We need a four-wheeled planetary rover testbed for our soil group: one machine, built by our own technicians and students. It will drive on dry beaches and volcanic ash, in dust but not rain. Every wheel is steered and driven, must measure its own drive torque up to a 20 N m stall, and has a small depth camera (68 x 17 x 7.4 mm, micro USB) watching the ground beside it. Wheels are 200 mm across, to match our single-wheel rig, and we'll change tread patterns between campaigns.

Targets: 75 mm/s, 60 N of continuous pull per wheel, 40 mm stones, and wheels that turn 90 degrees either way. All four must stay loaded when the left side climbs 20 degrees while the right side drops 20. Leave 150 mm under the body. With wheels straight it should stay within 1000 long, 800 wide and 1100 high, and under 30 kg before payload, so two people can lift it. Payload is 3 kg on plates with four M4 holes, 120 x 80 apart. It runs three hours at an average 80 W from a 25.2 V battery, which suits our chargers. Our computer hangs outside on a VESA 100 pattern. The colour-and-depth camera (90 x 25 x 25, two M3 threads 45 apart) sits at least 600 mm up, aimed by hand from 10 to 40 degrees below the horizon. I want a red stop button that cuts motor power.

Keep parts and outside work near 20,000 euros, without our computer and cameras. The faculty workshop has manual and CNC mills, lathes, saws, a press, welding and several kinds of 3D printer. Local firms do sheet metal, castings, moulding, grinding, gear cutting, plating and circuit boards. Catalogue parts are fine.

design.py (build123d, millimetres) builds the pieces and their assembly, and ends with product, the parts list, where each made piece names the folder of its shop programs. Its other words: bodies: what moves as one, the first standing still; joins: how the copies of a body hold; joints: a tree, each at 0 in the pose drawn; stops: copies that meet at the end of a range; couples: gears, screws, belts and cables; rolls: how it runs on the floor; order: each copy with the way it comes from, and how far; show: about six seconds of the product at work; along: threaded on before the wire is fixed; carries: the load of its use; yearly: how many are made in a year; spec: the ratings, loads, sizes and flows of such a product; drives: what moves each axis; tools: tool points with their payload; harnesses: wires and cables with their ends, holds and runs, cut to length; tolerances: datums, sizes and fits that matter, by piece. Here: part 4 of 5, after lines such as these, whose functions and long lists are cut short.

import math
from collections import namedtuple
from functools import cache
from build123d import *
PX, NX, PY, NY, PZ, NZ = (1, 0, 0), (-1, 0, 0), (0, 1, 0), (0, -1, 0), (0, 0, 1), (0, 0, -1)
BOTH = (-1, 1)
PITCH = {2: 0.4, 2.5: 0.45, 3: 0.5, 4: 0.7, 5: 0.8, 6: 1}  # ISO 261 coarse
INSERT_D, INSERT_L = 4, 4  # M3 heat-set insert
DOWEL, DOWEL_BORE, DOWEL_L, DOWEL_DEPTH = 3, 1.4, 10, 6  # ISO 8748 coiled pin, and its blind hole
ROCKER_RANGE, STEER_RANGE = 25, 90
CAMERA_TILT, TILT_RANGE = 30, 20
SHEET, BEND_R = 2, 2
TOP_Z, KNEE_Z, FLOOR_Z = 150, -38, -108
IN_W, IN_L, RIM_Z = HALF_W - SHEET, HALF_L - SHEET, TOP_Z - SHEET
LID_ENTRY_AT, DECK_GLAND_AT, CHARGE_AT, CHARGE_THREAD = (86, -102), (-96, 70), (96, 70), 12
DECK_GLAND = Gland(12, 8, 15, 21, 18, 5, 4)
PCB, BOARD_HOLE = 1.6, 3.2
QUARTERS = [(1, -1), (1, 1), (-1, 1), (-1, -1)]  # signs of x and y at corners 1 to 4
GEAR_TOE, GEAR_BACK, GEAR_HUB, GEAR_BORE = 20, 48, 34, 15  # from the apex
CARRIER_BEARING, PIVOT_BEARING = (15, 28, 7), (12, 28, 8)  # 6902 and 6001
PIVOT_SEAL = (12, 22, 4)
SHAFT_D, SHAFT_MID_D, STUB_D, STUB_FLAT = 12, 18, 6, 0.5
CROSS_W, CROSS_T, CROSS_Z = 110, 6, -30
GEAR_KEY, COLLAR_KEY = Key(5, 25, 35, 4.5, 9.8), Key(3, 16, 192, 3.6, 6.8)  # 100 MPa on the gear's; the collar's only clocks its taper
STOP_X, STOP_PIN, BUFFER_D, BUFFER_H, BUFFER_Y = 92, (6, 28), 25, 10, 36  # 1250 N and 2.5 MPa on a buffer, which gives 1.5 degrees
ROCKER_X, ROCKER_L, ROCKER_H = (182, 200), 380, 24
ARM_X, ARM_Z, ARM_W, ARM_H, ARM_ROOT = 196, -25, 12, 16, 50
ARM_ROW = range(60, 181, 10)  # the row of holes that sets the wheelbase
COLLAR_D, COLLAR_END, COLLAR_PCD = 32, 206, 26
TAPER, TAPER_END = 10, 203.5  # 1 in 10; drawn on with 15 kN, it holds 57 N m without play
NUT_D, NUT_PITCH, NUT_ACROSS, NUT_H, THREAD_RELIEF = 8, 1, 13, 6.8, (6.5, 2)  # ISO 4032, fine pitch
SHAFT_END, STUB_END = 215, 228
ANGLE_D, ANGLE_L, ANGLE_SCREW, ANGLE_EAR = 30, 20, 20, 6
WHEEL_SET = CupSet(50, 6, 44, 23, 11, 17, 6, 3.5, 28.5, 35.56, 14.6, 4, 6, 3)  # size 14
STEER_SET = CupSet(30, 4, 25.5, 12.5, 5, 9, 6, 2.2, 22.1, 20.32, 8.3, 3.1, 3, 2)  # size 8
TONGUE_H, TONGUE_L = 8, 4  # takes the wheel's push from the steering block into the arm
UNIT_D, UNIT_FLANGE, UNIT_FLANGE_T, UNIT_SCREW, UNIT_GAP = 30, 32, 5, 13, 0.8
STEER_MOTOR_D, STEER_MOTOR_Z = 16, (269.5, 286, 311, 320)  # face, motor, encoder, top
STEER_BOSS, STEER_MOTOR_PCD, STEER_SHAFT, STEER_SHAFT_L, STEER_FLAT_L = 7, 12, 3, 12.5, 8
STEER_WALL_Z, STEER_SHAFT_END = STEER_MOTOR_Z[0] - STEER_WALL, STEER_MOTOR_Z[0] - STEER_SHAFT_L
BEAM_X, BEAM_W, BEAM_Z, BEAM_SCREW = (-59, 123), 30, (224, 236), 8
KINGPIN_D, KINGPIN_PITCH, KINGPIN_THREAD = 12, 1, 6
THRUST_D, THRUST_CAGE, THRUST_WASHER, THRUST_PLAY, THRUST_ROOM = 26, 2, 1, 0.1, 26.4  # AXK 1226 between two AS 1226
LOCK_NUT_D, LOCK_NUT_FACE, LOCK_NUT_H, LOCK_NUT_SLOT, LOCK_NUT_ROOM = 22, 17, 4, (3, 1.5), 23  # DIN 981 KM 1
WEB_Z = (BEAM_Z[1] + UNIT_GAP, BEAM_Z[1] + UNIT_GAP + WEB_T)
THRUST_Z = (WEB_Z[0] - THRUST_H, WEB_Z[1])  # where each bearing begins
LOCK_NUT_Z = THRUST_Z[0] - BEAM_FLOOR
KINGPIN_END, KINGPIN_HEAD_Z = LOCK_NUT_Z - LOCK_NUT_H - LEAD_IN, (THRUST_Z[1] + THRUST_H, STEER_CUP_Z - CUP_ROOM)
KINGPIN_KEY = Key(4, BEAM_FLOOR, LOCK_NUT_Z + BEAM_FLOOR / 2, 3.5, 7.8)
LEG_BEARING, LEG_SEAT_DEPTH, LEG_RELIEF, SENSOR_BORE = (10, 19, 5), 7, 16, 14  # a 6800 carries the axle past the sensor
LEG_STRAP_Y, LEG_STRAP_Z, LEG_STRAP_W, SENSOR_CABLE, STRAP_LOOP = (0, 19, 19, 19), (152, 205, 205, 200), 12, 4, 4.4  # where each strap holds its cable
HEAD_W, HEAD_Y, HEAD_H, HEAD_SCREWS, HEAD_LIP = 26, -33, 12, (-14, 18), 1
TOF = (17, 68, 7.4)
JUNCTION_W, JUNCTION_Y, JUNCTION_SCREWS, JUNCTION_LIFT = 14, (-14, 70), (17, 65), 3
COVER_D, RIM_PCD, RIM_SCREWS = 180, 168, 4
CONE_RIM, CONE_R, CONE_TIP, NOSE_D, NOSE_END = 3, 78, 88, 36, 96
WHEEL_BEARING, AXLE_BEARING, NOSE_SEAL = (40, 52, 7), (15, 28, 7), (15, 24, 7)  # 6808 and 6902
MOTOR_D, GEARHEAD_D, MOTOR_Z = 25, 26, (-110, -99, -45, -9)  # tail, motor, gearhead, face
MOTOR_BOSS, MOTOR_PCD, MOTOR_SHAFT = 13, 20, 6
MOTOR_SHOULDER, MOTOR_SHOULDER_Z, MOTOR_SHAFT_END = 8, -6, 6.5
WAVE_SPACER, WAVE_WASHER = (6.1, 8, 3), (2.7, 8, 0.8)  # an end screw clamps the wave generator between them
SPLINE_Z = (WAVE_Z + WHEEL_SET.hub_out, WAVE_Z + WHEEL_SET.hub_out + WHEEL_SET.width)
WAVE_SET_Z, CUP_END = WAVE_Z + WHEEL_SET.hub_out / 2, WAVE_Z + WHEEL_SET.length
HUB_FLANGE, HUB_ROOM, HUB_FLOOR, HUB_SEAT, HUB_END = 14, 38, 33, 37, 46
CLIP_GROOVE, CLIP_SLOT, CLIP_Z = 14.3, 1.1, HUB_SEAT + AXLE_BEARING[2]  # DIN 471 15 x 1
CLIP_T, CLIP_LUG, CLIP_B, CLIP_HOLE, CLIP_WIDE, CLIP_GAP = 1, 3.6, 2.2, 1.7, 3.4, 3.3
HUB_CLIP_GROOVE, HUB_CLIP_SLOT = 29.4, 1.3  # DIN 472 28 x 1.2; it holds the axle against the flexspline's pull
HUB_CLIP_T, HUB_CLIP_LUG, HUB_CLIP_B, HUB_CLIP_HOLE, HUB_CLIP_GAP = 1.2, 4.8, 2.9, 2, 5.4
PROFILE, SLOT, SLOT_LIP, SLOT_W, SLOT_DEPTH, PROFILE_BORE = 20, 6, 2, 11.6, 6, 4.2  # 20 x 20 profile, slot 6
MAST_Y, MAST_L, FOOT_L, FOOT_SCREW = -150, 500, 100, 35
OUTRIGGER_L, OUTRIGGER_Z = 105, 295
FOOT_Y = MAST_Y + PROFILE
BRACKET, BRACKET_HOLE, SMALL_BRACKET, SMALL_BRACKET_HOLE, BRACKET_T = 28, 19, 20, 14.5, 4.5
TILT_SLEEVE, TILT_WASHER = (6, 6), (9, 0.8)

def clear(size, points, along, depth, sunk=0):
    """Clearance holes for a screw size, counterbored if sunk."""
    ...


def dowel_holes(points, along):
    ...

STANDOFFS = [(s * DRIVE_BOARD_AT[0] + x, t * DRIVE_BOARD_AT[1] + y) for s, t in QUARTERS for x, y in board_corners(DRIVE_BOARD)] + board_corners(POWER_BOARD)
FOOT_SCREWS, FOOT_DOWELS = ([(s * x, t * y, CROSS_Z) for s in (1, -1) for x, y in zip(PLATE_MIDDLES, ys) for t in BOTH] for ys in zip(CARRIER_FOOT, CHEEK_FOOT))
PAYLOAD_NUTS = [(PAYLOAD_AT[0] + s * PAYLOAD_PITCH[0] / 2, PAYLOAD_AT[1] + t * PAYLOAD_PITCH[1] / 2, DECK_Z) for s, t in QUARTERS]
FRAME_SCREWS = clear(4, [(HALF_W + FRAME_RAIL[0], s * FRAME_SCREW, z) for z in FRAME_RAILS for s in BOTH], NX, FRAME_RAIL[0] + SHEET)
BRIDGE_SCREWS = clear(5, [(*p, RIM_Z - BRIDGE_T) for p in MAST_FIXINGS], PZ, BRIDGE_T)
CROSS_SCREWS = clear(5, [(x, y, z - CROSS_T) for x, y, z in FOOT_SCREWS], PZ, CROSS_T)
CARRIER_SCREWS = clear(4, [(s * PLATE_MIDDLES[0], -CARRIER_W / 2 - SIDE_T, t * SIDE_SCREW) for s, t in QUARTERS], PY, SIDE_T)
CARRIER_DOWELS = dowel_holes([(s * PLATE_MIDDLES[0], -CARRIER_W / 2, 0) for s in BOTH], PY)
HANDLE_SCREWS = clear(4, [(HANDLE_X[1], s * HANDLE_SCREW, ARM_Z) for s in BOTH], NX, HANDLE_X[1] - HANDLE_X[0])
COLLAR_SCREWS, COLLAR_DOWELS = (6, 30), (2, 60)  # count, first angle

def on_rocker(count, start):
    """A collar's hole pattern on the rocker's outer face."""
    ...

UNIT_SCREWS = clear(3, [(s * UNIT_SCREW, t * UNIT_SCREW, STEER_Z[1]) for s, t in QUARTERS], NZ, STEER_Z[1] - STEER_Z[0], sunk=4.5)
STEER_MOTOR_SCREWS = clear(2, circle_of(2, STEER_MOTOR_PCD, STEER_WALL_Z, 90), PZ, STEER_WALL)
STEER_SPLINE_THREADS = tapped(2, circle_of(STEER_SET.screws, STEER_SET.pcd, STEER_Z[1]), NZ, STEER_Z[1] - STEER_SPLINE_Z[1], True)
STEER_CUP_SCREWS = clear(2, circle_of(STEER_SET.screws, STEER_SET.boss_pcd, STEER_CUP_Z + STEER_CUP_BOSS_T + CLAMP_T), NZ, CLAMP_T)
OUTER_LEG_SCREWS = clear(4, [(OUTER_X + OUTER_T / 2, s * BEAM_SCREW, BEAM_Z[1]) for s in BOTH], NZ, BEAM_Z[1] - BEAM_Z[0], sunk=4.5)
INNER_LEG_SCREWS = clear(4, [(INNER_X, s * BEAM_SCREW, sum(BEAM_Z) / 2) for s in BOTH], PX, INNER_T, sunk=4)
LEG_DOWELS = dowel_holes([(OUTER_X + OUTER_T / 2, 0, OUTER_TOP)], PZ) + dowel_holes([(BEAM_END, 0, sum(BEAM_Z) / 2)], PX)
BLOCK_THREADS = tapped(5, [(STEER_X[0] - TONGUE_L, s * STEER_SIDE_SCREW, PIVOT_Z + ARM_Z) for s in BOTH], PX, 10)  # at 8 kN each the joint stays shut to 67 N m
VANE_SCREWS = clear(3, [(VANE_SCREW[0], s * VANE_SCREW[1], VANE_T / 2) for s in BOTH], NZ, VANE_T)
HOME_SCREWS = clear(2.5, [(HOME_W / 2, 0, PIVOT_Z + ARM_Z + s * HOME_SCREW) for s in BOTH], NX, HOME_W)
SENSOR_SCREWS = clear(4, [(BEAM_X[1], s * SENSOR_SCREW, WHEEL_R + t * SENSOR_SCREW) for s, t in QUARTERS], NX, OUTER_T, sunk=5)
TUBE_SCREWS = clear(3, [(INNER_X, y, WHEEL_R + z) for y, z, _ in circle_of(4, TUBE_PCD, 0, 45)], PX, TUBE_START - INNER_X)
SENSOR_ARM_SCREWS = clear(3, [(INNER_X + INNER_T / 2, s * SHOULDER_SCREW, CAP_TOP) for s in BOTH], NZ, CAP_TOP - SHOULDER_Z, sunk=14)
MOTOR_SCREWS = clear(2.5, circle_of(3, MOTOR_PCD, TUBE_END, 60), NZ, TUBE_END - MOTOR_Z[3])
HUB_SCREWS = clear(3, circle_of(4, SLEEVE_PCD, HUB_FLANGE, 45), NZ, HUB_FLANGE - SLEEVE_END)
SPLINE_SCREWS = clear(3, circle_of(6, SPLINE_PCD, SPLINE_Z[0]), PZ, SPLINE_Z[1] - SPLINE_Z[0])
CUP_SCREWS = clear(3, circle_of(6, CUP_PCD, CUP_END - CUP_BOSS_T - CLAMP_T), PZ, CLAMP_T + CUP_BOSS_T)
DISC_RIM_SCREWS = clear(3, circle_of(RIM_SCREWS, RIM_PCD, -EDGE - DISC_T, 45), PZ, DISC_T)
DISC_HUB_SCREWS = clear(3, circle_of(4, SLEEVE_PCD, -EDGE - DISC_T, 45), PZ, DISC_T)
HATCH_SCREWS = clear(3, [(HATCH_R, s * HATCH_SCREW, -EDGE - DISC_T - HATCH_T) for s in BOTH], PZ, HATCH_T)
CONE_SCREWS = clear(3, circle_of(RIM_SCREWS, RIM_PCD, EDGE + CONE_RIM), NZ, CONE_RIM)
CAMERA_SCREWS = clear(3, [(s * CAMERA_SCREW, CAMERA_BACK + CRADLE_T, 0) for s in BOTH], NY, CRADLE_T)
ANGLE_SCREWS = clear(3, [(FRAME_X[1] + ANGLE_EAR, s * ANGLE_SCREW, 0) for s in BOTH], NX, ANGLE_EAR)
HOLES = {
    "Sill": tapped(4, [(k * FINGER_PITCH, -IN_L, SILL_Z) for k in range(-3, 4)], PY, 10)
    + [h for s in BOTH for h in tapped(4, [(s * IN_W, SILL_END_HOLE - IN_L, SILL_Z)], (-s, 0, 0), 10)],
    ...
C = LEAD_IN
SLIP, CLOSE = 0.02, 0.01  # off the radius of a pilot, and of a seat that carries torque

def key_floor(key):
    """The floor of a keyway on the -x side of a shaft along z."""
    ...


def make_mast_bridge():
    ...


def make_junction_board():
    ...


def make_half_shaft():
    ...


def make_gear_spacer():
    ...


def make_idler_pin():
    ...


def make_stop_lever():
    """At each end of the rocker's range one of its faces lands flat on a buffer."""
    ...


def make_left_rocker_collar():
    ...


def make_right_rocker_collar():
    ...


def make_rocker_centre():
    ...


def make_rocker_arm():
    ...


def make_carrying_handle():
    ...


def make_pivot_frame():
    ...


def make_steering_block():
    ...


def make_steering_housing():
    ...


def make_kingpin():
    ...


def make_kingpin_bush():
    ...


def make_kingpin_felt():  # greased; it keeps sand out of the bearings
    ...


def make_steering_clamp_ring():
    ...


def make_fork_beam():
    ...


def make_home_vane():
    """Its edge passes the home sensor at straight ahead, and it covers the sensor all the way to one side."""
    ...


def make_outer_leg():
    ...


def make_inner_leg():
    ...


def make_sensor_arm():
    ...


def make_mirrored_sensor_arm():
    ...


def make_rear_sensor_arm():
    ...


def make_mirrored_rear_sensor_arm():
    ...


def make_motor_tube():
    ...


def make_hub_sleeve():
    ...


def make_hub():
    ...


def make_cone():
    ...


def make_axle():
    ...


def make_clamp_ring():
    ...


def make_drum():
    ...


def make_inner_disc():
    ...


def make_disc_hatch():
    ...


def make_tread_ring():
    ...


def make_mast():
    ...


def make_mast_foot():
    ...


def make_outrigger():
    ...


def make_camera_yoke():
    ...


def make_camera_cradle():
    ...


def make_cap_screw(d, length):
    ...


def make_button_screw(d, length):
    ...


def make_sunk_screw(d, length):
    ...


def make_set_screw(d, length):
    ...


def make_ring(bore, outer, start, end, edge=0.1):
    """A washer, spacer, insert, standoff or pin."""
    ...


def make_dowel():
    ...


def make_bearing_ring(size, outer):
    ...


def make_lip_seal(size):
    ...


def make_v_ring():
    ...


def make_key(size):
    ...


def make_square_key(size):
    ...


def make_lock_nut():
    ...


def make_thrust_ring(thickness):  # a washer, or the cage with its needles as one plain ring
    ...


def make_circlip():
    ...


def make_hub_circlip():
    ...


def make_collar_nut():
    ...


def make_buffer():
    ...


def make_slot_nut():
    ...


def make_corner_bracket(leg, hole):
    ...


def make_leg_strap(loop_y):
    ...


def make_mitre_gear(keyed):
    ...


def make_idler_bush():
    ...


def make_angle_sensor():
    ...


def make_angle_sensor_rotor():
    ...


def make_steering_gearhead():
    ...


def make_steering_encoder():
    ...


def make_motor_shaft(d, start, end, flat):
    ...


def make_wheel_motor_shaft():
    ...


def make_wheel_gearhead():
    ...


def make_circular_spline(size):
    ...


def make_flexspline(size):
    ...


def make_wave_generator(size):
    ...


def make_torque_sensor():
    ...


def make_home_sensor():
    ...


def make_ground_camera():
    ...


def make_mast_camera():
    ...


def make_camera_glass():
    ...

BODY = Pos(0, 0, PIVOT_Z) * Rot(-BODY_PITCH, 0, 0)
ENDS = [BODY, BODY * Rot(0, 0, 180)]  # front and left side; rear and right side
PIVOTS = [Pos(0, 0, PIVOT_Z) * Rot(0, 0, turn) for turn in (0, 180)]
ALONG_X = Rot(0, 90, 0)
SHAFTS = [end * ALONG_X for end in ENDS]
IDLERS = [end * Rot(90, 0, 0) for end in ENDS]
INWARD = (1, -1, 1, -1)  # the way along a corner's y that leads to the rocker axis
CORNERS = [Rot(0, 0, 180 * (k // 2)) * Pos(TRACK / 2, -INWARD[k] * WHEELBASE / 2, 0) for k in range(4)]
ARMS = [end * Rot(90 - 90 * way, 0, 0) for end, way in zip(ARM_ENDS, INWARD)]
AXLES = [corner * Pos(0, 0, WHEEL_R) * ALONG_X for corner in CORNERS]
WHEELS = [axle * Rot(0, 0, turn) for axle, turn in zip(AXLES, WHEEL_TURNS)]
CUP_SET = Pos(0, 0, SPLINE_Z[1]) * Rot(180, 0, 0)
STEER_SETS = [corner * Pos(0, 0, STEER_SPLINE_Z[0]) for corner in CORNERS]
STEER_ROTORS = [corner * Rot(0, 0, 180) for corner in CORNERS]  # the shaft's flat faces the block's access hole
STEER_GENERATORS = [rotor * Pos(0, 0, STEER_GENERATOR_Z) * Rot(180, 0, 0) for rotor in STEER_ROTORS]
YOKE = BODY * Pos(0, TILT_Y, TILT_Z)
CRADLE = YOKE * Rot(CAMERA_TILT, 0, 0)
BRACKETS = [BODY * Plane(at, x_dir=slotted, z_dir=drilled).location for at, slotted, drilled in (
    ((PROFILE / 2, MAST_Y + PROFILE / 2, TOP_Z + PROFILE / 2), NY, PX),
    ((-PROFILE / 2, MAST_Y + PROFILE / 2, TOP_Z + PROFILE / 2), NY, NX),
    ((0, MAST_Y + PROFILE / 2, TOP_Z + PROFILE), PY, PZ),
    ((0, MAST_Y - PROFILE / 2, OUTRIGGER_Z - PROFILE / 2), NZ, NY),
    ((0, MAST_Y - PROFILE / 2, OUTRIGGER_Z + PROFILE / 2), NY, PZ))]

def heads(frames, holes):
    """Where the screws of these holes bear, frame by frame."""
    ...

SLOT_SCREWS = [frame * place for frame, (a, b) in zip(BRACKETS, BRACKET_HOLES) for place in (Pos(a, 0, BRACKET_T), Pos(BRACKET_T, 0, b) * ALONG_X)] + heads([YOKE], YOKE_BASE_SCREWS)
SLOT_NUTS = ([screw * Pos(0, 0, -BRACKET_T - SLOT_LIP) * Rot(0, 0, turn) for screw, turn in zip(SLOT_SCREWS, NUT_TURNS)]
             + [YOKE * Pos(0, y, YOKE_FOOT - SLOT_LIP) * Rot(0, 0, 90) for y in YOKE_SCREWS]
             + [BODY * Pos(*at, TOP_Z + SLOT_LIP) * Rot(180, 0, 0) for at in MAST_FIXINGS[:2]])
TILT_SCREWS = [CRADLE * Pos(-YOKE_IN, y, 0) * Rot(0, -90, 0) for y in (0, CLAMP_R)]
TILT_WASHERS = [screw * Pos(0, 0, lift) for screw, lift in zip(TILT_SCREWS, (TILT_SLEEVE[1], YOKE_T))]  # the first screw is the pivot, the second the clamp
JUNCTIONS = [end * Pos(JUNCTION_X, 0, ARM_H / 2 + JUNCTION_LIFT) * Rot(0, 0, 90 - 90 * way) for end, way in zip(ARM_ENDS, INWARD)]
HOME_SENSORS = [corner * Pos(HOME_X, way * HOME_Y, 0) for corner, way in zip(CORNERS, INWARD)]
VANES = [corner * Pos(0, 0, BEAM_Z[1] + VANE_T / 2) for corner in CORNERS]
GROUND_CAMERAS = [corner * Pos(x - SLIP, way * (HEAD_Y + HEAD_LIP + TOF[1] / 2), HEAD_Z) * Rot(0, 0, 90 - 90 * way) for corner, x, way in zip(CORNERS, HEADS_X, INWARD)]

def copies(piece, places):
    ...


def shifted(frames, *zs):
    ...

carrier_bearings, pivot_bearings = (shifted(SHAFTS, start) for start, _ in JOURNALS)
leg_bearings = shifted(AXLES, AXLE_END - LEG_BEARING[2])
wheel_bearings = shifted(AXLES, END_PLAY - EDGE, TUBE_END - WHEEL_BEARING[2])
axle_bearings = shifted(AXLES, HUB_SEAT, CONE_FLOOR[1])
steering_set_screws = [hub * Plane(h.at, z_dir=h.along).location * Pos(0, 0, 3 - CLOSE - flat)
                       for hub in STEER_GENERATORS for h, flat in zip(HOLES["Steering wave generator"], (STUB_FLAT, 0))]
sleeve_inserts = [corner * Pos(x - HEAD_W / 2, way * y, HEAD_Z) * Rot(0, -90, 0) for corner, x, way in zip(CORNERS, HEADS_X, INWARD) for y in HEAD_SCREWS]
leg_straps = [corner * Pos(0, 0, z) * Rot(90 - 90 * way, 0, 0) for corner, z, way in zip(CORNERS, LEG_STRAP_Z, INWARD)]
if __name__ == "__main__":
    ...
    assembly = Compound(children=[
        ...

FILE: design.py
        *copies(make_cap_screw(5, 16), heads([BODY], CROSS_SCREWS)),  # Cross beam screw
        *copies(make_cap_screw(4, 12), heads(ENDS, CARRIER_SCREWS)),  # Carrier screw
        *copies(make_dowel(), heads([BODY], dowel_holes(FOOT_DOWELS, PZ))),  # Cross beam dowel
        *copies(make_dowel(), heads(ENDS, CARRIER_DOWELS)),  # Carrier dowel
        *copies(make_half_shaft(), SHAFTS),  # Half shaft
        *copies(make_bearing_ring(CARRIER_BEARING, False), carrier_bearings),  # Carrier bearing inner
        *copies(make_bearing_ring(CARRIER_BEARING, True), carrier_bearings),  # Carrier bearing outer
        *copies(make_bearing_ring(PIVOT_BEARING, False), pivot_bearings),  # Pivot bearing inner
        *copies(make_bearing_ring(PIVOT_BEARING, True), pivot_bearings),  # Pivot bearing outer
        *copies(make_lip_seal(PIVOT_SEAL), shifted(SHAFTS, IN_W - PIVOT_SEAL[2])),  # Pivot seal
        *copies(make_gear_spacer(), SHAFTS),  # Gear spacer
        *copies(make_key(GEAR_KEY), [shaft * key_floor(GEAR_KEY).location for shaft in SHAFTS]),  # Gear key
        *copies(make_mitre_gear(True), SHAFTS),  # Side gear
        *copies(make_ring(4.3, 20, GEAR_TOE - 1.5, GEAR_TOE), SHAFTS),  # Gear washer
        *copies(make_button_screw(4, 10), [shaft * Pos(0, 0, GEAR_TOE - 1.5) * Rot(180, 0, 0) for shaft in SHAFTS]),  # Gear screw
        *copies(make_stop_lever(), SHAFTS),  # Stop lever
        *copies(make_ring(2.6, STOP_PIN[0], 0, STOP_PIN[1], C), [shaft * Pos(-STOP_PIN[1] / 2, 0, STOP_X) * ALONG_X for shaft in SHAFTS]),  # Lever pin
        *copies(make_buffer(), [BODY * Pos(s * STOP_X, t * BUFFER_Y, CROSS_Z) for s, t in QUARTERS]),  # Buffer
        IDLERS[0] * make_idler_pin(),  # Idler pin-1

        *copies(make_mitre_gear(False), IDLERS),  # Idler gear
        *copies(make_idler_bush(), IDLERS),  # Idler bush

        *copies(make_rocker_centre(), PIVOTS),  # Rocker centre
        SHAFTS[0] * make_left_rocker_collar(),  # Left rocker collar-1
        SHAFTS[1] * make_right_rocker_collar(),  # Right rocker collar-1
        *copies(make_key(COLLAR_KEY), [shaft * key_floor(COLLAR_KEY).location for shaft in SHAFTS]),  # Collar key
        *copies(make_cap_screw(3, 12), shifted(heads(PIVOTS, clear(3, on_rocker(*COLLAR_SCREWS), NX, 0)), COLLAR_END - ROCKER_X[1])),  # Collar screw
        *copies(make_ring(DOWEL_BORE, DOWEL, 0, 16, 0.2), [pivot * Pos(COLLAR_END - 16, y, z) * ALONG_X for pivot in PIVOTS for _, y, z in on_rocker(*COLLAR_DOWELS)]),  # Collar dowel
        *copies(make_collar_nut(), shifted(SHAFTS, COLLAR_END)),  # Collar nut
        *copies(make_rocker_arm(), ARMS),  # Rocker arm
        *copies(make_button_screw(4, 20), [pivot * Pos(ARM_X + ARM_W / 2, s * y, ARM_Z) * ALONG_X for pivot in PIVOTS for s in BOTH for y in (ARM_ROW[0], ARM_ROW[-1])]),  # Arm screw
        *copies(make_carrying_handle(), PIVOTS),  # Carrying handle
        *copies(make_button_screw(4, 30), heads(PIVOTS, HANDLE_SCREWS)),  # Handle screw
        *copies(make_pivot_frame(), ENDS),  # Pivot frame
        *copies(make_button_screw(4, 16), heads(ENDS, FRAME_SCREWS)),  # Frame screw
        *copies(make_ring(3, INSERT_D, -INSERT_L, 0), shifted(heads(ENDS, ANGLE_SCREWS), -ANGLE_EAR)),  # Frame insert
        *copies(make_angle_sensor(), ENDS),  # Angle sensor
        *copies(make_angle_sensor_rotor(), SHAFTS),  # Angle sensor rotor
        *copies(make_set_screw(3, 3), shifted(heads(SHAFTS, HOLES["Angle sensor rotor"]), -STUB_FLAT)),  # Rotor set screw
        *copies(make_button_screw(3, 10), heads(ENDS, ANGLE_SCREWS)),  # Angle sensor screw
        *copies(make_junction_board(), JUNCTIONS),  # Junction board
        *copies(make_ring(3.2, 6, -JUNCTION_LIFT, 0), [board * Pos(0, y, 0) for board in JUNCTIONS for y in JUNCTION_SCREWS]),  # Junction spacer
        *copies(make_button_screw(3, 10), [board * Pos(0, y, PCB) for board in JUNCTIONS for y in JUNCTION_SCREWS]),  # Junction screw
        *copies(make_home_sensor(), HOME_SENSORS),  # Home sensor
        *copies(make_cap_screw(2.5, 12), heads(HOME_SENSORS, HOME_SCREWS)),  # Home sensor screw

        *copies(make_steering_block(), CORNERS),  # Steering block
        *copies(make_cap_screw(5, 16), shifted(heads(CORNERS, BLOCK_THREADS), ARM_W - TONGUE_L)),  # Block screw
        *copies(make_steering_gearhead(), CORNERS),  # Steering gearhead
        *copies(make_ring(0, STEER_MOTOR_D, *STEER_MOTOR_Z[1:3], 0.3), CORNERS),  # Steering motor
        *copies(make_steering_encoder(), CORNERS),  # Steering encoder
        *copies(make_motor_shaft(STEER_SHAFT - 2 * CLOSE, STEER_SHAFT_END, STEER_MOTOR_Z[0] + 6, (STEER_SHAFT_END, STEER_SHAFT_END + STEER_FLAT_L)), STEER_ROTORS),  # Steering motor shaft
        *copies(make_sunk_screw(2, 5), heads(CORNERS, STEER_MOTOR_SCREWS)),  # Steering motor screw
        *copies(make_wave_generator(STEER_SET), STEER_GENERATORS),  # Steering wave generator
        *copies(make_set_screw(2, 3), steering_set_screws),  # Steering set screw
        *copies(make_circular_spline(STEER_SET), STEER_SETS),  # Steering circular spline
        *copies(make_cap_screw(2, 8), [spline * Pos(*h.at[:2]) * Rot(180, 0, 0) for spline in STEER_SETS for h in STEER_SPLINE_THREADS]),  # Steering spline screw
        *copies(make_flexspline(STEER_SET), STEER_SETS),  # Steering flexspline
        *copies(make_steering_clamp_ring(), CORNERS),  # Steering clamp ring
        *copies(make_cap_screw(2, 6), heads(CORNERS, STEER_CUP_SCREWS)),  # Steering cup screw
        *copies(make_steering_housing(), CORNERS),  # Steering housing
        *copies(make_cap_screw(3, 12), heads(CORNERS, UNIT_SCREWS)),  # Housing screw
        *copies(make_kingpin_bush(), CORNERS),  # Kingpin bush
        *copies(make_kingpin(), CORNERS),  # Kingpin
        *copies(make_thrust_ring(THRUST_WASHER), shifted(CORNERS, WEB_Z[0] - THRUST_WASHER, WEB_Z[1])),  # Thrust bearing housing washer
        *copies(make_thrust_ring(THRUST_CAGE), shifted(CORNERS, *[z + THRUST_WASHER for z in THRUST_Z])),  # Thrust bearing cage
        *copies(make_thrust_ring(THRUST_WASHER), shifted(CORNERS, THRUST_Z[0], KINGPIN_HEAD_Z[0] - THRUST_WASHER)),  # Thrust bearing shaft washer
        *copies(make_kingpin_felt(), shifted(CORNERS, BEAM_Z[1] + UNIT_GAP / 2)),  # Kingpin felt
        *copies(make_square_key(KINGPIN_KEY), [corner * key_floor(KINGPIN_KEY).location for corner in CORNERS]),  # Kingpin key
        *copies(make_fork_beam(), CORNERS),  # Fork beam
        *copies(make_lock_nut(), [corner * Pos(0, 0, LOCK_NUT_Z) * Rot(180, 0, 0) for corner in CORNERS]),  # Kingpin nut
        *copies(make_home_vane(), [vane * Rot(90 - 90 * way, 0, 0) for vane, way in zip(VANES, INWARD)]),  # Home vane
        *copies(make_button_screw(3, 6), heads(VANES, VANE_SCREWS)),  # Vane screw
        *copies(make_dowel(), heads(CORNERS, LEG_DOWELS)),  # Leg dowel
        *copies(make_outer_leg(), CORNERS),  # Outer leg
        *copies(make_cap_screw(4, 16), heads(CORNERS, OUTER_LEG_SCREWS)),  # Outer leg screw
        *copies(make_inner_leg(), CORNERS),  # Inner leg
        *copies(make_cap_screw(4, 12), heads(CORNERS, INNER_LEG_SCREWS)),  # Inner leg screw
        leg_straps[0] * make_leg_strap(LEG_STRAP_Y[0]),  # Low leg strap-1
        *copies(make_leg_strap(LEG_STRAP_Y[1]), leg_straps[1:]),  # Leg strap
        CORNERS[0] * make_sensor_arm(),  # Sensor arm-1
        CORNERS[1] * make_mirrored_rear_sensor_arm(),  # Mirrored rear sensor arm-1
        CORNERS[2] * make_rear_sensor_arm(),  # Rear sensor arm-1
        CORNERS[3] * make_mirrored_sensor_arm(),  # Mirrored sensor arm-1
        *copies(make_cap_screw(3, 16), heads(CORNERS, SENSOR_ARM_SCREWS)),  # Saddle screw
        *copies(make_ground_camera(), GROUND_CAMERAS),  # Ground camera
        *copies(make_ring(3, INSERT_D, -INSERT_L, 0), sleeve_inserts),  # Sleeve insert
        *copies(make_set_screw(3, 5), shifted(sleeve_inserts, 5 + SLIP - (HEAD_W - TOF[0]) / 2)),  # Sleeve set screw

        *copies(make_motor_tube(), AXLES),  # Motor tube
        *copies(make_cap_screw(3, 12), heads(CORNERS, TUBE_SCREWS)),  # Tube screw
        *copies(make_wheel_gearhead(), AXLES),  # Wheel gearhead
        *copies(make_ring(0, MOTOR_D, *MOTOR_Z[1:3], 0.3), AXLES),  # Wheel motor
        *copies(make_ring(0, MOTOR_D, *MOTOR_Z[:2], 1), AXLES),  # Wheel encoder
        *copies(make_wheel_motor_shaft(), AXLES),  # Wheel motor shaft
        *copies(make_cap_screw(2.5, 6), heads(AXLES, MOTOR_SCREWS)),  # Wheel motor screw
        *copies(make_wave_generator(WHEEL_SET), [axle * CUP_SET for axle in AXLES]),  # Wheel wave generator
        *copies(make_ring(*WAVE_SPACER[:2], 0, WAVE_SPACER[2]), shifted(AXLES, MOTOR_SHOULDER_Z)),  # Generator spacer
        *copies(make_ring(*WAVE_WASHER[:2], 0, WAVE_WASHER[2]), shifted(AXLES, SPLINE_Z[1])),  # Generator washer
        *copies(make_cap_screw(2.5, 6), shifted(AXLES, SPLINE_Z[1] + WAVE_WASHER[2])),  # Generator screw
        *copies(make_set_screw(3, 4), [axle * Rot(0, 0, turn) * Pos(MOTOR_SHAFT / 2 - flat + 4, 0, WAVE_SET_Z) * ALONG_X for axle in AXLES for turn, flat in ((0, STUB_FLAT), (90, 0))]),  # Wheel set screw
        *copies(make_flexspline(WHEEL_SET), [axle * CUP_SET for axle in AXLES]),  # Flexspline
        *copies(make_clamp_ring(), AXLES),  # Clamp ring
        *copies(make_cap_screw(3, 10), heads(AXLES, CUP_SCREWS)),  # Cup screw
        *copies(make_axle(), AXLES),  # Axle
        *copies(make_torque_sensor(), AXLES),  # Torque sensor
        *copies(make_circlip(), shifted(AXLES, CLIP_Z + (CLIP_SLOT - CLIP_T) / 2)),  # Axle circlip
        *copies(make_cap_screw(4, 10), heads(CORNERS, SENSOR_SCREWS)),  # Torque sensor screw
        *copies(make_bearing_ring(WHEEL_BEARING, False), wheel_bearings),  # Wheel bearing inner
        *copies(make_bearing_ring(WHEEL_BEARING, True), wheel_bearings),  # Wheel bearing outer
        *copies(make_bearing_ring(AXLE_BEARING, False), axle_bearings),  # Axle bearing inner
        *copies(make_bearing_ring(AXLE_BEARING, True), axle_bearings),  # Axle bearing outer
        *copies(make_bearing_ring(LEG_BEARING, False), leg_bearings),  # Leg bearing inner
        *copies(make_bearing_ring(LEG_BEARING, True), leg_bearings),  # Leg bearing outer
        *copies(make_v_ring(), AXLES),  # V ring
        *copies(make_lip_seal(NOSE_SEAL), shifted(AXLES, NOSE_END - C - NOSE_SEAL[2])),  # Nose seal
        *copies(make_circular_spline(WHEEL_SET), [wheel * CUP_SET for wheel in WHEELS]),  # Circular spline
        *copies(make_cap_screw(3, 12), heads(WHEELS, SPLINE_SCREWS)),  # Spline screw
        *copies(make_hub(), WHEELS),  # Hub
        *copies(make_hub_circlip(), shifted(WHEELS, HUB_SEAT - (HUB_CLIP_SLOT + HUB_CLIP_T) / 2)),  # Hub circlip
        *copies(make_hub_sleeve(), WHEELS),  # Hub sleeve
        *copies(make_cap_screw(3, 16), heads(WHEELS, HUB_SCREWS)),  # Hub screw
        *copies(make_inner_disc(), WHEELS),  # Inner disc
        *copies(make_button_screw(3, 8), heads(WHEELS, DISC_HUB_SCREWS)),  # Disc screw
        *copies(make_disc_hatch(), WHEELS),  # Disc hatch
        *copies(make_button_screw(3, 5), heads(WHEELS, HATCH_SCREWS)),  # Hatch screw
        *copies(make_drum(), WHEELS),  # Drum
        *copies(make_button_screw(3, 8), heads(WHEELS, DISC_RIM_SCREWS)),  # Rim screw
        *copies(make_tread_ring(), [wheel * turn for wheel in WHEELS for turn in (Rot(0, 0, 15) * Rot(180, 0, 0), Rot(0, 0, 45))]),  # Tread ring
        *copies(make_cone(), WHEELS),  # Cone
        *copies(make_button_screw(3, 10), heads(WHEELS, CONE_SCREWS)),  # Cone screw

        BODY * Pos(0, MAST_Y, TOP_Z) * make_mast(),  # Mast-1
        BODY * Pos(-FOOT_L / 2, FOOT_Y, TOP_Z + PROFILE / 2) * ALONG_X * make_mast_foot(),  # Mast foot-1
        BODY * Pos(0, MAST_Y - PROFILE / 2, OUTRIGGER_Z) * Rot(90, 0, 0) * make_outrigger(),  # Outrigger-1
        BODY * make_mast_bridge(),  # Mast bridge-1
        *copies(make_cap_screw(5, 20), heads([BODY], BRIDGE_SCREWS[:2])),  # Foot screw
        *copies(make_cap_screw(5, 25), heads([BODY], BRIDGE_SCREWS[2:])),  # Mast screw
        *copies(make_corner_bracket(BRACKET, BRACKET_HOLE), BRACKETS[:4]),  # Corner bracket
        BRACKETS[4] * make_corner_bracket(SMALL_BRACKET, SMALL_BRACKET_HOLE),  # Small corner bracket-1
        *copies(make_cap_screw(5, 10), SLOT_SCREWS),  # Slot screw
        *copies(make_slot_nut(), SLOT_NUTS),  # Slot nut
        YOKE * make_camera_yoke(),  # Camera yoke-1
        CRADLE * make_camera_cradle(),  # Camera cradle-1
        CRADLE * make_mast_camera(),  # Mast camera-1
        CRADLE * make_camera_glass(),  # Camera front-1
        *copies(make_cap_screw(3, 8), heads([CRADLE], CAMERA_SCREWS)),  # Camera screw
        *copies(make_ring(3, INSERT_D, -INSERT_L, 0), TILT_SCREWS),  # Cradle insert
        TILT_SCREWS[0] * make_ring(3.2, TILT_SLEEVE[0], 0, TILT_SLEEVE[1]),  # Tilt sleeve-1
        *copies(make_ring(3.2, TILT_WASHER[0], 0, TILT_WASHER[1]), TILT_WASHERS),  # Tilt washer
        *copies(make_cap_screw(3, 10), shifted(TILT_WASHERS, TILT_WASHER[1])),  # Tilt screw
    ])


# ---------------------------------------------------------------- parts list
SHEET_ALU, BAR_ALU, PROFILE_ALU, STAINLESS = "aluminium 5052-H32", "aluminium 6061-T6", "aluminium 6063-T6", "stainless steel 303"
GOLD, BLACK, BRIGHT, IVORY = "#c08a38 anodised aluminium", "#19191b anodised aluminium", "aluminium", "#ece6d2 plastic"
MADE = {
    (SHEET_ALU, GOLD): ["Belly pan", "Front panel", "Rear panel", "Side panel", "Front lid", "Rear deck"],
    (SHEET_ALU, BRIGHT): ["Battery strap", "Tray"],
    (SHEET_ALU, "dark grey paint"): ["Disc hatch"],
    (BAR_ALU, BRIGHT): ["Sill", "Corner post", "Corner block", "Mast bridge", "Floor rail", "Cross beam", "Pivot cheek", "Carrier end", "Carrier side", "Stop lever",
                        "Motor tube", "Hub sleeve", "Hub", "Drum"],
    (BAR_ALU, BLACK): ["Rocker centre", "Rocker arm", "Carrying handle", "Steering block", "Fork beam", "Outer leg", "Inner leg", "Inner disc", "Cone"],
    (PROFILE_ALU, BRIGHT): ["Mast", "Mast foot", "Outrigger"],
    (STAINLESS, "stainless steel"): ["Gear spacer", "Axle"],
    ("alloy steel 42CrMo4", "nickel"): ["Half shaft", "Idler pin", "Left rocker collar", "Right rocker collar", "Steering housing", "Kingpin"],  # quenched and tempered, as sold
    ("stainless steel 304", "stainless steel"): ["Clamp ring", "Steering clamp ring"],
    ("phosphor bronze", "bronze"): ["Kingpin bush"],
    ("felt", "black fabric"): ["Kingpin felt"],
    ("stainless steel 430", "black paint"): ["Home vane"],
    ("ASA", IVORY): ["Tread ring", "Sensor arm", "Mirrored sensor arm", "Rear sensor arm", "Mirrored rear sensor arm", "Pivot frame", "Camera yoke", "Camera cradle"],
    ("ASA", "black plastic"): ["Slot cover"],
    ("FR4", "green plastic"): ["Drive board", "Power board"],
    ("FR4", "black plastic"): ["Junction board"],
}
SCREWS = {  # the rover shakes: each has a thread-locking patch
    "ISO10642 M2x5": ["Steering motor screw"], "ISO4762 M2x6 class 12.9": ["Steering cup screw"], "ISO4762 M2x8 class 12.9": ["Steering spline screw"],
    "ISO4762 M2.5x6": ["Wheel motor screw", "Generator screw"], "ISO4762 M2.5x12": ["Home sensor screw"],
    "ISO4762 M3x6": ["Module screw"], "ISO4762 M3x8": ["Board screw", "Camera screw"], "ISO4762 M3x10": ["Tilt screw"],
    "ISO4762 M3x12": ["Tube screw"], "ISO4762 M3x16": ["Saddle screw", "Hub screw"],
    "ISO4762 M3x10 class 12.9": ["Cup screw"], "ISO4762 M3x12 class 12.9": ["Spline screw", "Collar screw", "Housing screw"], "ISO4762 M5x16 class 12.9": ["Block screw"],
    "ISO4762 M4x6": ["Post screw"], "ISO4762 M4x8": ["Strap screw", "Computer screw"], "ISO4762 M4x10": ["Finger screw", "End panel screw", "Sill screw", "Top screw", "Torque sensor screw"],
    "ISO4762 M4x12": ["Inner leg screw", "Carrier screw"], "ISO4762 M4x16": ["Outer leg screw"],
    "ISO4762 M5x10": ["Slot screw"], "ISO4762 M5x16": ["Cross beam screw"], "ISO4762 M5x20": ["Foot screw"], "ISO4762 M5x25": ["Mast screw"],
    "ISO7380 M3x5": ["Hatch screw"], "ISO7380 M3x6": ["Vane screw"], "ISO7380 M3x8": ["Disc screw", "Rim screw"], "ISO7380 M3x10": ["Angle sensor screw", "Junction screw", "Cone screw"],
    "ISO7380 M4x8": ["Tie mount screw", "Slot cover screw"], "ISO7380 M4x10": ["Cheek screw", "Lid screw", "Deck screw", "Floor screw", "Tray screw", "Pillar screw", "Gear screw"],
    "ISO7380 M4x12": ["Belly mount screw"], "ISO7380 M4x16": ["Frame screw"], "ISO7380 M4x20": ["Arm screw"], "ISO7380 M4x30": ["Handle screw"],
    "ISO4026 M2x3": ["Steering set screw"], "ISO4026 M3x3": ["Rotor set screw"], "ISO4026 M3x4": ["Wheel set screw"], "ISO4026 M3x5": ["Sleeve set screw"],
}
STANDARD = {
    "INSERT M3x4": ["Frame insert", "Cradle insert", "Sleeve insert"], "STANDOFF M3x10": ["Standoff"], "CLINCH M4": ["Clinch nut"],
    "ISO4032 M8x1 class 10, zinc flake, with locking patch": ["Collar nut"],
    "BEARING 6001 2RS C3": ["Pivot bearing inner", "Pivot bearing outer"], "BEARING 6800 2RS C3": ["Leg bearing inner", "Leg bearing outer"],
    "BEARING 6902 2RS C3": ["Axle bearing inner", "Axle bearing outer", "Carrier bearing inner", "Carrier bearing outer"],
}
UNITS = {  # as sold: piece, material, finish, grams
    "DC planetary gear motor 25 mm, 24 V 20 W, 9.7 to 1, 860 rpm, 0.2 N m, encoder 500, shaft end tapped M2.5": [
        ("Wheel gearhead", "steel", "steel", 95), ("Wheel motor", "steel", "black paint", 130), ("Wheel encoder", "PBT", "black plastic", 12), ("Wheel motor shaft", "steel", "steel", 6)],
    "DC planetary gear motor 16 mm, 24 V 3 W, 19 to 1, 520 rpm, 0.04 N m, encoder 512": [
        ("Steering gearhead", "steel", "blackened steel", 17), ("Steering motor", "steel", "stainless steel", 22), ("Steering encoder", "PBT", "black plastic", 3), ("Steering motor shaft", "steel", "steel", 1)],
    "strain wave reducer, cup component set 14, 100 to 1, 7.8 N m": [
        ("Circular spline", "cast iron", "grey steel", 45), ("Flexspline", "alloy steel", "bright steel", 18), ("Wheel wave generator", "bearing steel", "bright steel", 27)],
    "strain wave reducer, cup component set 8, 100 to 1, 2.4 N m": [
        ("Steering circular spline", "cast iron", "grey steel", 13), ("Steering flexspline", "alloy steel", "bright steel", 5.1), ("Steering wave generator", "bearing steel", "bright steel", 7.8)],
    "needle roller thrust bearing AXK 1226 with two washers AS 1226, 12 x 26 x 4, 29 kN static": [
        ("Thrust bearing housing washer", "bearing steel", "ground steel", 3), ("Thrust bearing cage", "bearing steel", "steel", 3.4), ("Thrust bearing shaft washer", "bearing steel", "ground steel", 3)],
    "slotted bearing lock nut DIN 981 KM 1, M12 x 1, 22 x 4": [("Kingpin nut", "steel", "blackened steel", 7)],
    "thin section bearing 40 x 52 x 7, radial, sealed, 3.4 kN": [("Wheel bearing inner", "bearing steel", "ground steel", 13), ("Wheel bearing outer", "bearing steel", "ground steel", 19)],
    "touchless magnetic angle sensor 30 mm, absolute, 5 V, analogue output, potted": [("Angle sensor", "PBT", "black plastic", 24)],
    "position magnet in a brass hub 12 x 10, bore 6": [("Angle sensor rotor", "brass", "brass", 7)],
    "inductive proximity sensor 8 x 8, range 2.5 mm, NPN, 5 to 30 V, IP67": [("Home sensor", "PBT", "black plastic", 5)],
    "hollow reaction torque sensor 40 mm, 20 N m, full bridge 350 ohm, 2 mV/V, square socket 11": [("Torque sensor", "aluminium", BLACK, 75)],
    "mitre gear, module 2.5, 20 teeth, case-hardened, 19 N m, bore 15 with keyway": [("Side gear", "case-hardening steel 16MnCr5", "blackened steel", 220)],
    "mitre gear, module 2.5, 20 teeth, case-hardened, 19 N m, bore 15": [("Idler gear", "case-hardening steel 16MnCr5", "blackened steel", 222)],
    "flanged sintered bush 12 x 15 x 30": [("Idler bush", "sintered bronze", "bronze", 15)],
    "parallel key DIN6885 A 5 x 5 x 25, steel C45": [("Gear key", "steel C45", "steel", 4.7)],
    "parallel key DIN6885 A 3 x 3 x 16, steel C45": [("Collar key", "steel C45", "steel", 1.1)],
    "square-ended parallel key DIN6885 B 4 x 4 x 6, steel C45": [("Kingpin key", "steel C45", "steel", 0.7)],
    "shaft circlip DIN 471 15 x 1, groove 14.3 x 1.1": [("Axle circlip", "spring steel", "blackened spring steel", 0.7)],
    "bore circlip DIN 472 28 x 1.2, groove 29.4 x 1.3": [("Hub circlip", "spring steel", "blackened spring steel", 1.8)],
    "coiled spring pin 3 x 10, heavy duty, ISO 8748": [(f"{place} dowel", "spring steel", "blackened steel", 0.4) for place in ("Leg", "Cross beam", "Carrier")],
    "coiled spring pin 3 x 16, heavy duty, ISO 8748": [("Collar dowel", "spring steel", "blackened steel", 0.7)],
    "coiled spring pin 6 x 28, heavy duty, ISO 8748": [("Lever pin", "spring steel", "blackened steel", 4.9)],
    "aluminium round spacer M3 x 6, plain, outside 6": [("Tilt sleeve", "aluminium", BRIGHT, 0.3)],
    "large washer ISO7093 M3, 9 x 0.8, stainless steel": [("Tilt washer", "stainless steel", "stainless steel", 0.4)],
    "steel spacer sleeve 6.1 x 8 x 3": [("Generator spacer", "steel", "steel", 0.5)],
    "large washer DIN 9021 M2.5, 8 x 0.8, stainless steel": [("Generator washer", "stainless steel", "stainless steel", 0.3)],
    "shaft end washer 4.3 x 20 x 1.5": [("Gear washer", "stainless steel", "stainless steel", 3.5)],
    "rotary shaft seal 12 x 22 x 4, nbr": [("Pivot seal", "rubber NBR", "black rubber", 2.5)],
    "rotary shaft seal 15 x 24 x 7, nbr": [("Nose seal", "rubber NBR", "black rubber", 4.5)],
    "V-ring face seal V-40A, nbr, 36 free bore, 9 free width": [("V ring", "rubber NBR", "black rubber", 4.5)],
    "polyurethane buffer 25 x 10, 90 Shore A, with M6 stud": [("Buffer", "polyurethane rubber", "black rubber", 12)],
    "rubber grommet strip for a 2 mm panel, 93 long": [("Window grommet", "rubber EPDM", "black rubber", 0.7)],
    "self-adhesive foam tape 20 x 6, 130 long": [("Battery pad", "foam", "black rubber", 2)],
    "slit rubber grommet for a 16 hole in a 2 mm panel, bore 10": [("Lid grommet", "rubber EPDM", "black rubber", 3)],
    "slit rubber grommet for a 16 hole in a 2 mm panel, bore 7": [("Rear grommet", "rubber EPDM", "black rubber", 3.4)],
    "self-adhesive hook tape 40 wide, 60 long": [("Hook patch", "nylon webbing", "black fabric", 2)],
    "cable gland M12 x 1.5, nylon, tightened on a 4 mm cable": [("Deck gland", "PA6", "black plastic", 4), ("Deck gland nut", "PA6", "black plastic", 1)],
    "GX aviation connector, 12 mm panel socket, 2 pins, 125 V, 5 A": [("Charge socket", "zinc alloy, nickel plated", "nickel", 6), ("Charge socket nut", "brass", "nickel", 1)],
    "hook-and-loop cable strap 12 x 200": [("Leg strap", "nylon webbing", "black fabric", 2)],
    "hook-and-loop cable strap 12 x 180": [("Low leg strap", "nylon webbing", "black fabric", 2)],
    "screw-down cable tie mount, 12 high, M4": [("Tie mount", "PA6", "black plastic", 2)],
    "hexagon standoff M4 x 100, female-female, aluminium": [("Deck pillar", "aluminium", BRIGHT, 11)],
    "nylon spacer sleeve 3.2 x 6 x 3": [("Junction spacer", "PA6", "black plastic", 0.1)],
    "T-slot nut for 20 mm profile, slot 6, M5": [("Slot nut", "stainless steel", "stainless steel", 2)],
    "die-cast corner bracket 28 for 20 mm profile": [("Corner bracket", "aluminium", BRIGHT, 14)],
    "die-cast corner bracket 20 for 20 mm profile": [("Small corner bracket", "aluminium", BRIGHT, 9)],
    "reflective tracking marker 19 mm on a base with M4 stud": [("Marker base", "ABS", "black plastic", 6), ("Marker ball", "ABS", "grey plastic", 4)],
    "colour and depth camera 90 x 25 x 25, USB-C, 5 V 3.5 W": [("Mast camera", "aluminium", BRIGHT, 66), ("Camera front", "PC", "black plastic", 6)],
    "time-of-flight camera 68 x 17 x 7.4, micro USB, 5 V 0.3 W": [("Ground camera", "PC", "black plastic", 8)],
    "lithium-ion battery pack 7S5P, 25.2 V 16 Ah, 150 x 200 x 60, with protection board, thermistor and XT60 socket": [("Battery", "ABS", "blue plastic", 2700)],
    "fanless box computer, IP54, 12 V 20 W with CAN port and Wi-Fi, VESA 100": [("Computer", "aluminium", "black paint", 750)],
    "powered USB 3 hub, 7 ports, 12 V, flanged case": [("USB hub", "aluminium", "black paint", 110)],
    "inertial measurement unit, micro USB, 5 V 0.3 W, flanged case": [("Inertial unit", "aluminium", "orange paint", 25)],
    "emergency stop button 22 mm, 40 mm head, twist release, 1 NC, 24 V 3 A": [("Stop button body", "PA6", "black plastic", 31), ("Stop button head", "PA6", "red plastic", 14)],
    "rotary battery main switch 22 mm, 48 V 20 A": [("Main switch", "PA6", "black plastic", 50)],
    "panel nut M22 x 1.5": [("Panel nut", "PA6", "grey plastic", 3)],
}


def thread(male, d, start, end, pitch=None):
    return {"male": male, "d": d, "pitch": pitch or PITCH[d], "from": list(start), "to": list(end)}


pieces = {name: {"folder": name.lower().replace(" ", "_"), "material": material, "finish": finish} for (material, finish), names in MADE.items() for name in names}
pieces |= {name: {"bought": f"{size} with locking patch", "material": "alloy steel" if "12.9" in size else "stainless steel 304",
                  "finish": "zinc flake steel" if "12.9" in size else "stainless steel"} for size, names in SCREWS.items() for name in names}
pieces |= {name: {"bought": sold_as} for sold_as, names in STANDARD.items() for name in names}
pieces |= {name: {"bought": sold_as, "material": material, "finish": finish, "grams": grams} for sold_as, parts in UNITS.items() for name, material, finish, grams in parts}
for name, piece in pieces.items():
    if name in HOLES and (taps := [h for h in HOLES[name] if h.kind == "tap"]):
        piece["threads"] = [thread(False, h.d, h.at, Vector(h.at) + Vector(h.along) * h.depth) for h in taps]
for name in ("Leg strap", "Low leg strap", "Axle circlip", "Hub circlip"):
    pieces[name]["flexible"] = True
for name in ("Stop button body", "Main switch"):
    pieces[name]["threads"] = [thread(True, 22, (0, 0, 0), (0, 0, -14), 1.5)]
pieces["Panel nut"]["threads"] = [thread(False, 22, (0, 0, -SHEET), (0, 0, -SHEET - 6), 1.5)]
pieces["Deck gland"]["threads"] = [thread(True, DECK_GLAND.thread, (0, 0, 0), (0, 0, DECK_GLAND.length), 1.5)]
pieces["Deck gland nut"]["threads"] = [thread(False, DECK_GLAND.thread, (0, 0, SHEET), (0, 0, SHEET + DECK_GLAND.nut), 1.5)]
pieces["Half shaft"]["threads"].append(thread(True, NUT_D, (0, 0, SHAFT_END), (0, 0, TAPER_END + THREAD_RELIEF[1]), NUT_PITCH))
pieces["Kingpin"]["threads"].append(thread(True, KINGPIN_D, (0, 0, KINGPIN_END), (0, 0, KINGPIN_END + KINGPIN_THREAD), KINGPIN_PITCH))
pieces["Kingpin nut"]["threads"] = [thread(False, KINGPIN_D, (0, 0, 0), (0, 0, LOCK_NUT_H), KINGPIN_PITCH)]
pieces["Steering spline screw"]["finish"] = "blackened steel"  # their tips lie flush in the black block's top

pieces["Charge socket"]["threads"] = [thread(True, CHARGE_THREAD, (0, 0, 0), (0, 0, 9.5), 1)]
pieces["Charge socket nut"]["threads"] = [thread(False, CHARGE_THREAD, (0, 0, SHEET), (0, 0, SHEET + 2), 1)]
pieces["Buffer"]["threads"] = [thread(True, 6, (0, 0, 0), (0, 0, -CROSS_T))]
pieces["Marker base"]["threads"] = [thread(True, 4, (0, 0, 0), (0, 0, -8))]


# ---------------------------------------------------------------- what moves as one
def share(k, *names):
    """The copies that side or corner k has of each piece; (name, n) if it has n of them."""
    counted = [(name, 1) if isinstance(name, str) else name for name in names]
    return [f"{name}-{k * n + i + 1}" for name, n in counted for i in range(n)]


def point(frame, *xyz):
    return [round(v, 3) for v in (frame * Pos(*xyz)).position]


def way(frame, direction):
    return [round(v, 6) for v in (frame * Pos(*direction)).position - frame.position]


def hinge(name, on, frame, axis, **more):
    return {"name": name, "type": "hinge", "on": on, "moves": name, "at": point(frame, 0, 0, 0), "axis": list(axis), **more}


SENSOR_ARMS = share(0, "Sensor arm", "Mirrored rear sensor arm", "Rear sensor arm", "Mirrored sensor arm")
LEG_STRAPS = share(0, "Low leg strap", ("Leg strap", 3))
COLLARS = share(0, "Left rocker collar", "Right rocker collar")
SIDE_NAMES, CORNER_NAMES = ("left rocker", "right rocker"), ("front left", "rear left", "rear right", "front right")
bodies, joins, joints, couples, drives = {"body": ["Belly pan-1"]}, [], [], [], []

for k, rocker in enumerate(SIDE_NAMES):
    shaft, cheek = share(k, "Half shaft", "Pivot cheek")
    inner, outer = (share(k, f"Carrier bearing {ring}", f"Pivot bearing {ring}") for ring in ("inner", "outer"))
    bodies[rocker] = [shaft, COLLARS[k], *inner] + share(
        k, "Gear spacer", "Gear key", "Side gear", "Gear washer", "Gear screw", "Stop lever", "Lever pin", "Angle sensor rotor", "Rotor set screw",
        "Collar key", ("Collar screw", 6), ("Collar dowel", 2), "Collar nut", "Rocker centre", ("Rocker arm", 2), ("Arm screw", 4), "Carrying handle", ("Handle screw", 2), ("Home sensor", 2), ("Home sensor screw", 4),
        ("Junction board", 2), ("Junction spacer", 4), ("Junction screw", 4), ("Steering block", 2), ("Block screw", 4), ("Steering gearhead", 2),
        ("Steering motor", 2), ("Steering encoder", 2), ("Steering motor screw", 4), ("Steering housing", 2), ("Housing screw", 8),
        ("Steering circular spline", 2), ("Steering spline screw", 12), ("Kingpin bush", 2), ("Kingpin felt", 2), ("Thrust bearing housing washer", 4), ("Thrust bearing cage", 4))
    bodies[f"idler {k + 1}"] = share(k, "Idler gear", "Idler bush")
    joins += [[ring, shaft, "press"] for ring in inner + share(k, "Lever pin")] + [[*share(k, "Pivot seal"), cheek, "press"]]
    # Coiled pins are drawn as fitted; free, they are 0.1 to 0.4 larger than their holes
    joins += [[dowel, COLLARS[k], "press"] for dowel in share(k, ("Collar dowel", 2))] + [[*share(k, "Lever pin", "Stop lever"), "press"], [*share(k, "Idler bush", "Idler gear"), "press"]]
    joins += [[dowel, "Cross beam-1", "press"] for dowel in share(k, ("Cross beam dowel", 4))] + [[dowel, *share(k, "Carrier side"), "press"] for dowel in share(k, ("Carrier dowel", 2))]
    joins += [[insert, *share(k, "Pivot frame"), "press"] for insert in share(k, ("Frame insert", 2))]  # melted in
    joints += [hinge(rocker, "body", SHAFTS[k] * Pos(0, 0, STOP_X), PX, range=[-ROCKER_RANGE, ROCKER_RANGE], holds_by="load"),  # the ground sets it
               hinge(f"idler {k + 1}", "body", IDLERS[k] * Pos(0, 0, GEAR_KEY.middle), way(IDLERS[k], PZ))]
    couples.append({"follows": f"idler {k + 1}", "drive": "left rocker", "ratio": -1, "between": [*share(k, "Idler gear"), "Side gear-1"]})
couples.append({"follows": "right rocker", "drive": "idler 1", "ratio": 1, "between": ["Side gear-2", "Idler gear-1"]})

for k, corner in enumerate(CORNER_NAMES):
    steer, wheel = f"{corner} steering", f"{corner} wheel"
    tube_rings, axle_rings = share(k, ("Wheel bearing inner", 2)), share(k, ("Axle bearing inner", 2))
    sleeve_rings, (hub_ring, nose_ring) = share(k, ("Wheel bearing outer", 2)), share(k, ("Axle bearing outer", 2))
    bodies[steer] = [SENSOR_ARMS[k], LEG_STRAPS[k], *tube_rings, *axle_rings] + share(
        k, "Kingpin", "Steering flexspline", "Steering clamp ring", ("Steering cup screw", 6), ("Thrust bearing shaft washer", 2), "Kingpin key", "Kingpin nut",
        "Fork beam", "Outer leg", ("Outer leg screw", 2), "Inner leg", ("Inner leg screw", 2),
        ("Saddle screw", 2), "Ground camera", ("Sleeve insert", 2), ("Sleeve set screw", 2), "Motor tube", ("Tube screw", 4), "Wheel gearhead", "Wheel motor", "Wheel encoder", ("Wheel motor screw", 3),
        "Flexspline", "Clamp ring", ("Cup screw", 6), "Axle", "Axle circlip", "Torque sensor", ("Torque sensor screw", 4), "V ring",
        "Leg bearing inner", "Leg bearing outer", ("Leg dowel", 2), "Home vane", ("Vane screw", 2))
    bodies[f"{steer} rotor"] = share(k, "Steering motor shaft", "Steering wave generator", ("Steering set screw", 2))
    bodies[wheel] = [*sleeve_rings, hub_ring, nose_ring] + share(
        k, "Nose seal", "Circular spline", ("Spline screw", 6), "Hub", "Hub circlip", "Hub sleeve", ("Hub screw", 4), "Inner disc", ("Disc screw", 4), "Disc hatch", ("Hatch screw", 2),
        "Drum", ("Rim screw", RIM_SCREWS), ("Tread ring", 2), "Cone", ("Cone screw", RIM_SCREWS))
    bodies[f"{wheel} rotor"] = share(k, "Wheel motor shaft", "Wheel wave generator", ("Wheel set screw", 2), "Generator spacer", "Generator washer", "Generator screw")
    for rings, holder in ((sleeve_rings, "Hub sleeve"), ([hub_ring], "Hub"), ([nose_ring, *share(k, "Nose seal")], "Cone"), (share(k, "Kingpin bush"), "Steering housing"),
                          (share(k, "Leg bearing outer") + share(2 * k, "Leg dowel"), "Outer leg"), (share(2 * k + 1, "Leg dowel"), "Inner leg")):
        joins += [[ring, *share(k, holder), "press"] for ring in rings]
    joins += [[ring, *share(k, "Motor tube"), "glue"] for ring in tube_rings]  # removable retaining compound
    joins.append([*share(k, "Steering wave generator", "Steering motor shaft"), "glue"])  # retaining compound, against the generator's end thrust
    joins += [[*share(k, f"{holder} circlip", holder), "snap"] for holder in ("Axle", "Hub")]
    joins.append([*share(k, "V ring", "Motor tube"), "press"])  # stretched on by a tenth
    joins += [[insert, SENSOR_ARMS[k], "press"] for insert in share(k, ("Sleeve insert", 2))]  # melted in
    joins.append([LEG_STRAPS[k], *share(k, "Outer leg"), "tie"])
    joints += [hinge(steer, SIDE_NAMES[k // 2], CORNERS[k] * Pos(0, 0, sum(WEB_Z) / 2), PZ, range=[-STEER_RANGE, STEER_RANGE]),
               hinge(f"{steer} rotor", SIDE_NAMES[k // 2], CORNERS[k] * Pos(0, 0, STEER_MOTOR_Z[0]), PZ),
               hinge(wheel, steer, AXLES[k], PX), hinge(f"{wheel} rotor", steer, AXLES[k] * Pos(0, 0, MOTOR_Z[3]), PX)]
    couples += [{"follows": f"{steer} rotor", "drive": steer, "ratio": -100, "between": share(k, "Steering wave generator", "Steering flexspline"), "unit": True},
                {"follows": f"{wheel} rotor", "drive": wheel, "ratio": 101, "between": share(k, "Wheel wave generator", "Circular spline"), "unit": True}]
    drives += [{"joint": steer, "by": share(k, "Steering gearhead", "Steering motor shaft"), "rated": 2.4, "peak": 4.8, "speed": 30, "brake": False},
               {"joint": wheel, "by": share(k, "Wheel gearhead", "Wheel motor shaft"), "rated": 7.8, "peak": 20, "speed": 50, "brake": False}]

bodies["camera tilt"] = share(0, "Camera cradle", "Mast camera", "Camera front", ("Camera screw", 2), ("Cradle insert", 2), "Tilt sleeve", ("Tilt washer", 2), ("Tilt screw", 2))
joints.append(hinge("camera tilt", "body", YOKE, PX, range=[-TILT_RANGE, TILT_RANGE], holds_by=["Tilt screw-2", "Camera yoke-1"]))
joins += [[insert, "Camera cradle-1", "press"] for insert in share(0, ("Cradle insert", 2))]  # melted in
joins += [[standoff, "Tray-1", "press"] for standoff in share(0, ("Standoff", len(STANDOFFS)))]  # clinched
joins += [[nut, "Rear deck-1" if k < len(PAYLOAD_NUTS) else "Front lid-1", "press"] for k, nut in enumerate(share(0, ("Clinch nut", 6)))]  # clinched
joins += [["Lid grommet-1", "Front lid-1", "snap"], ["Rear grommet-1", "Rear panel-1", "snap"], ["Hook patch-1", "Side panel-2", "glue"]]
joins += [[f"Window grommet-{k + 1}", f"Side panel-{k // 2 + 1}", "snap"] for k in range(4)] + [[*share(k, "Battery pad", "Battery strap"), "glue"] for k in (0, 1)]
stops = [{"joint": SIDE_NAMES[k // 2], "at": -t * ROCKER_RANGE, "between": [f"Stop lever-{k // 2 + 1}", f"Buffer-{k + 1}"]} for k, (_, t) in enumerate(QUARTERS)]
stops += [{"joint": "camera tilt", "at": s * TILT_RANGE, "between": ["Tilt screw-2", "Camera yoke-1"]} for s in BOTH]


# ---------------------------------------------------------------- order of assembly
# Each bearing is pressed by its tight ring first and then slid home, so that no force passes through the balls.
def put(names, frame=None, direction=PZ, travel=30):
    return {"put": names} if frame is None else {"put": names, "from": way(frame, direction), "travel": travel}


def built(name, steps, frame=None, direction=PZ, travel=30):
    """A group that is built aside and then put in."""
    return [{"group": name, "steps": steps}, put([f"@{name}"], frame, direction, travel)]


def threaded_in(name, steps, frame, *moves):
    """A group that is built aside and reaches its place by several straight moves."""
    return [{"group": name, "steps": steps}, {"put": [f"@{name}"], "path": [way(frame, move) for move in moves]}]


def bearing(name, number):
    return [f"{name} inner-{number}", f"{name} outer-{number}"]


def half_shaft_steps(k):
    at = SHAFTS[k]
    shaft = [
        put(share(k, "Half shaft")), put(share(k, "Stop lever"), at, NZ, 90), put(share(k, "Lever pin"), at, NX),
        put(bearing("Carrier bearing", k + 1), at, NZ, 50), put(bearing("Pivot bearing", k + 1), at, PZ, 115),
        put(share(k, "Carrier end"), at, NZ, 50), put(share(k, "Pivot cheek"), at, PZ, 115), put(share(k, "Pivot seal"), at, PZ, 110),
        put(share(k, "Gear spacer"), at, NZ, 45), put(share(k, "Gear key"), at, NX, 40), put(share(k, "Side gear"), at, NZ, 40),
        put(share(k, "Gear washer"), at, NZ), put(share(k, "Gear screw"), at, NZ)]
    return [*threaded_in(f"half shaft {k + 1}", shaft, ENDS[k], (14, 0, 0), (0, 0, 120)),
            put(share(k, ("Cross beam dowel", 4)), BODY, NZ), put(share(k, ("Cross beam screw", 4)), BODY, NZ)]
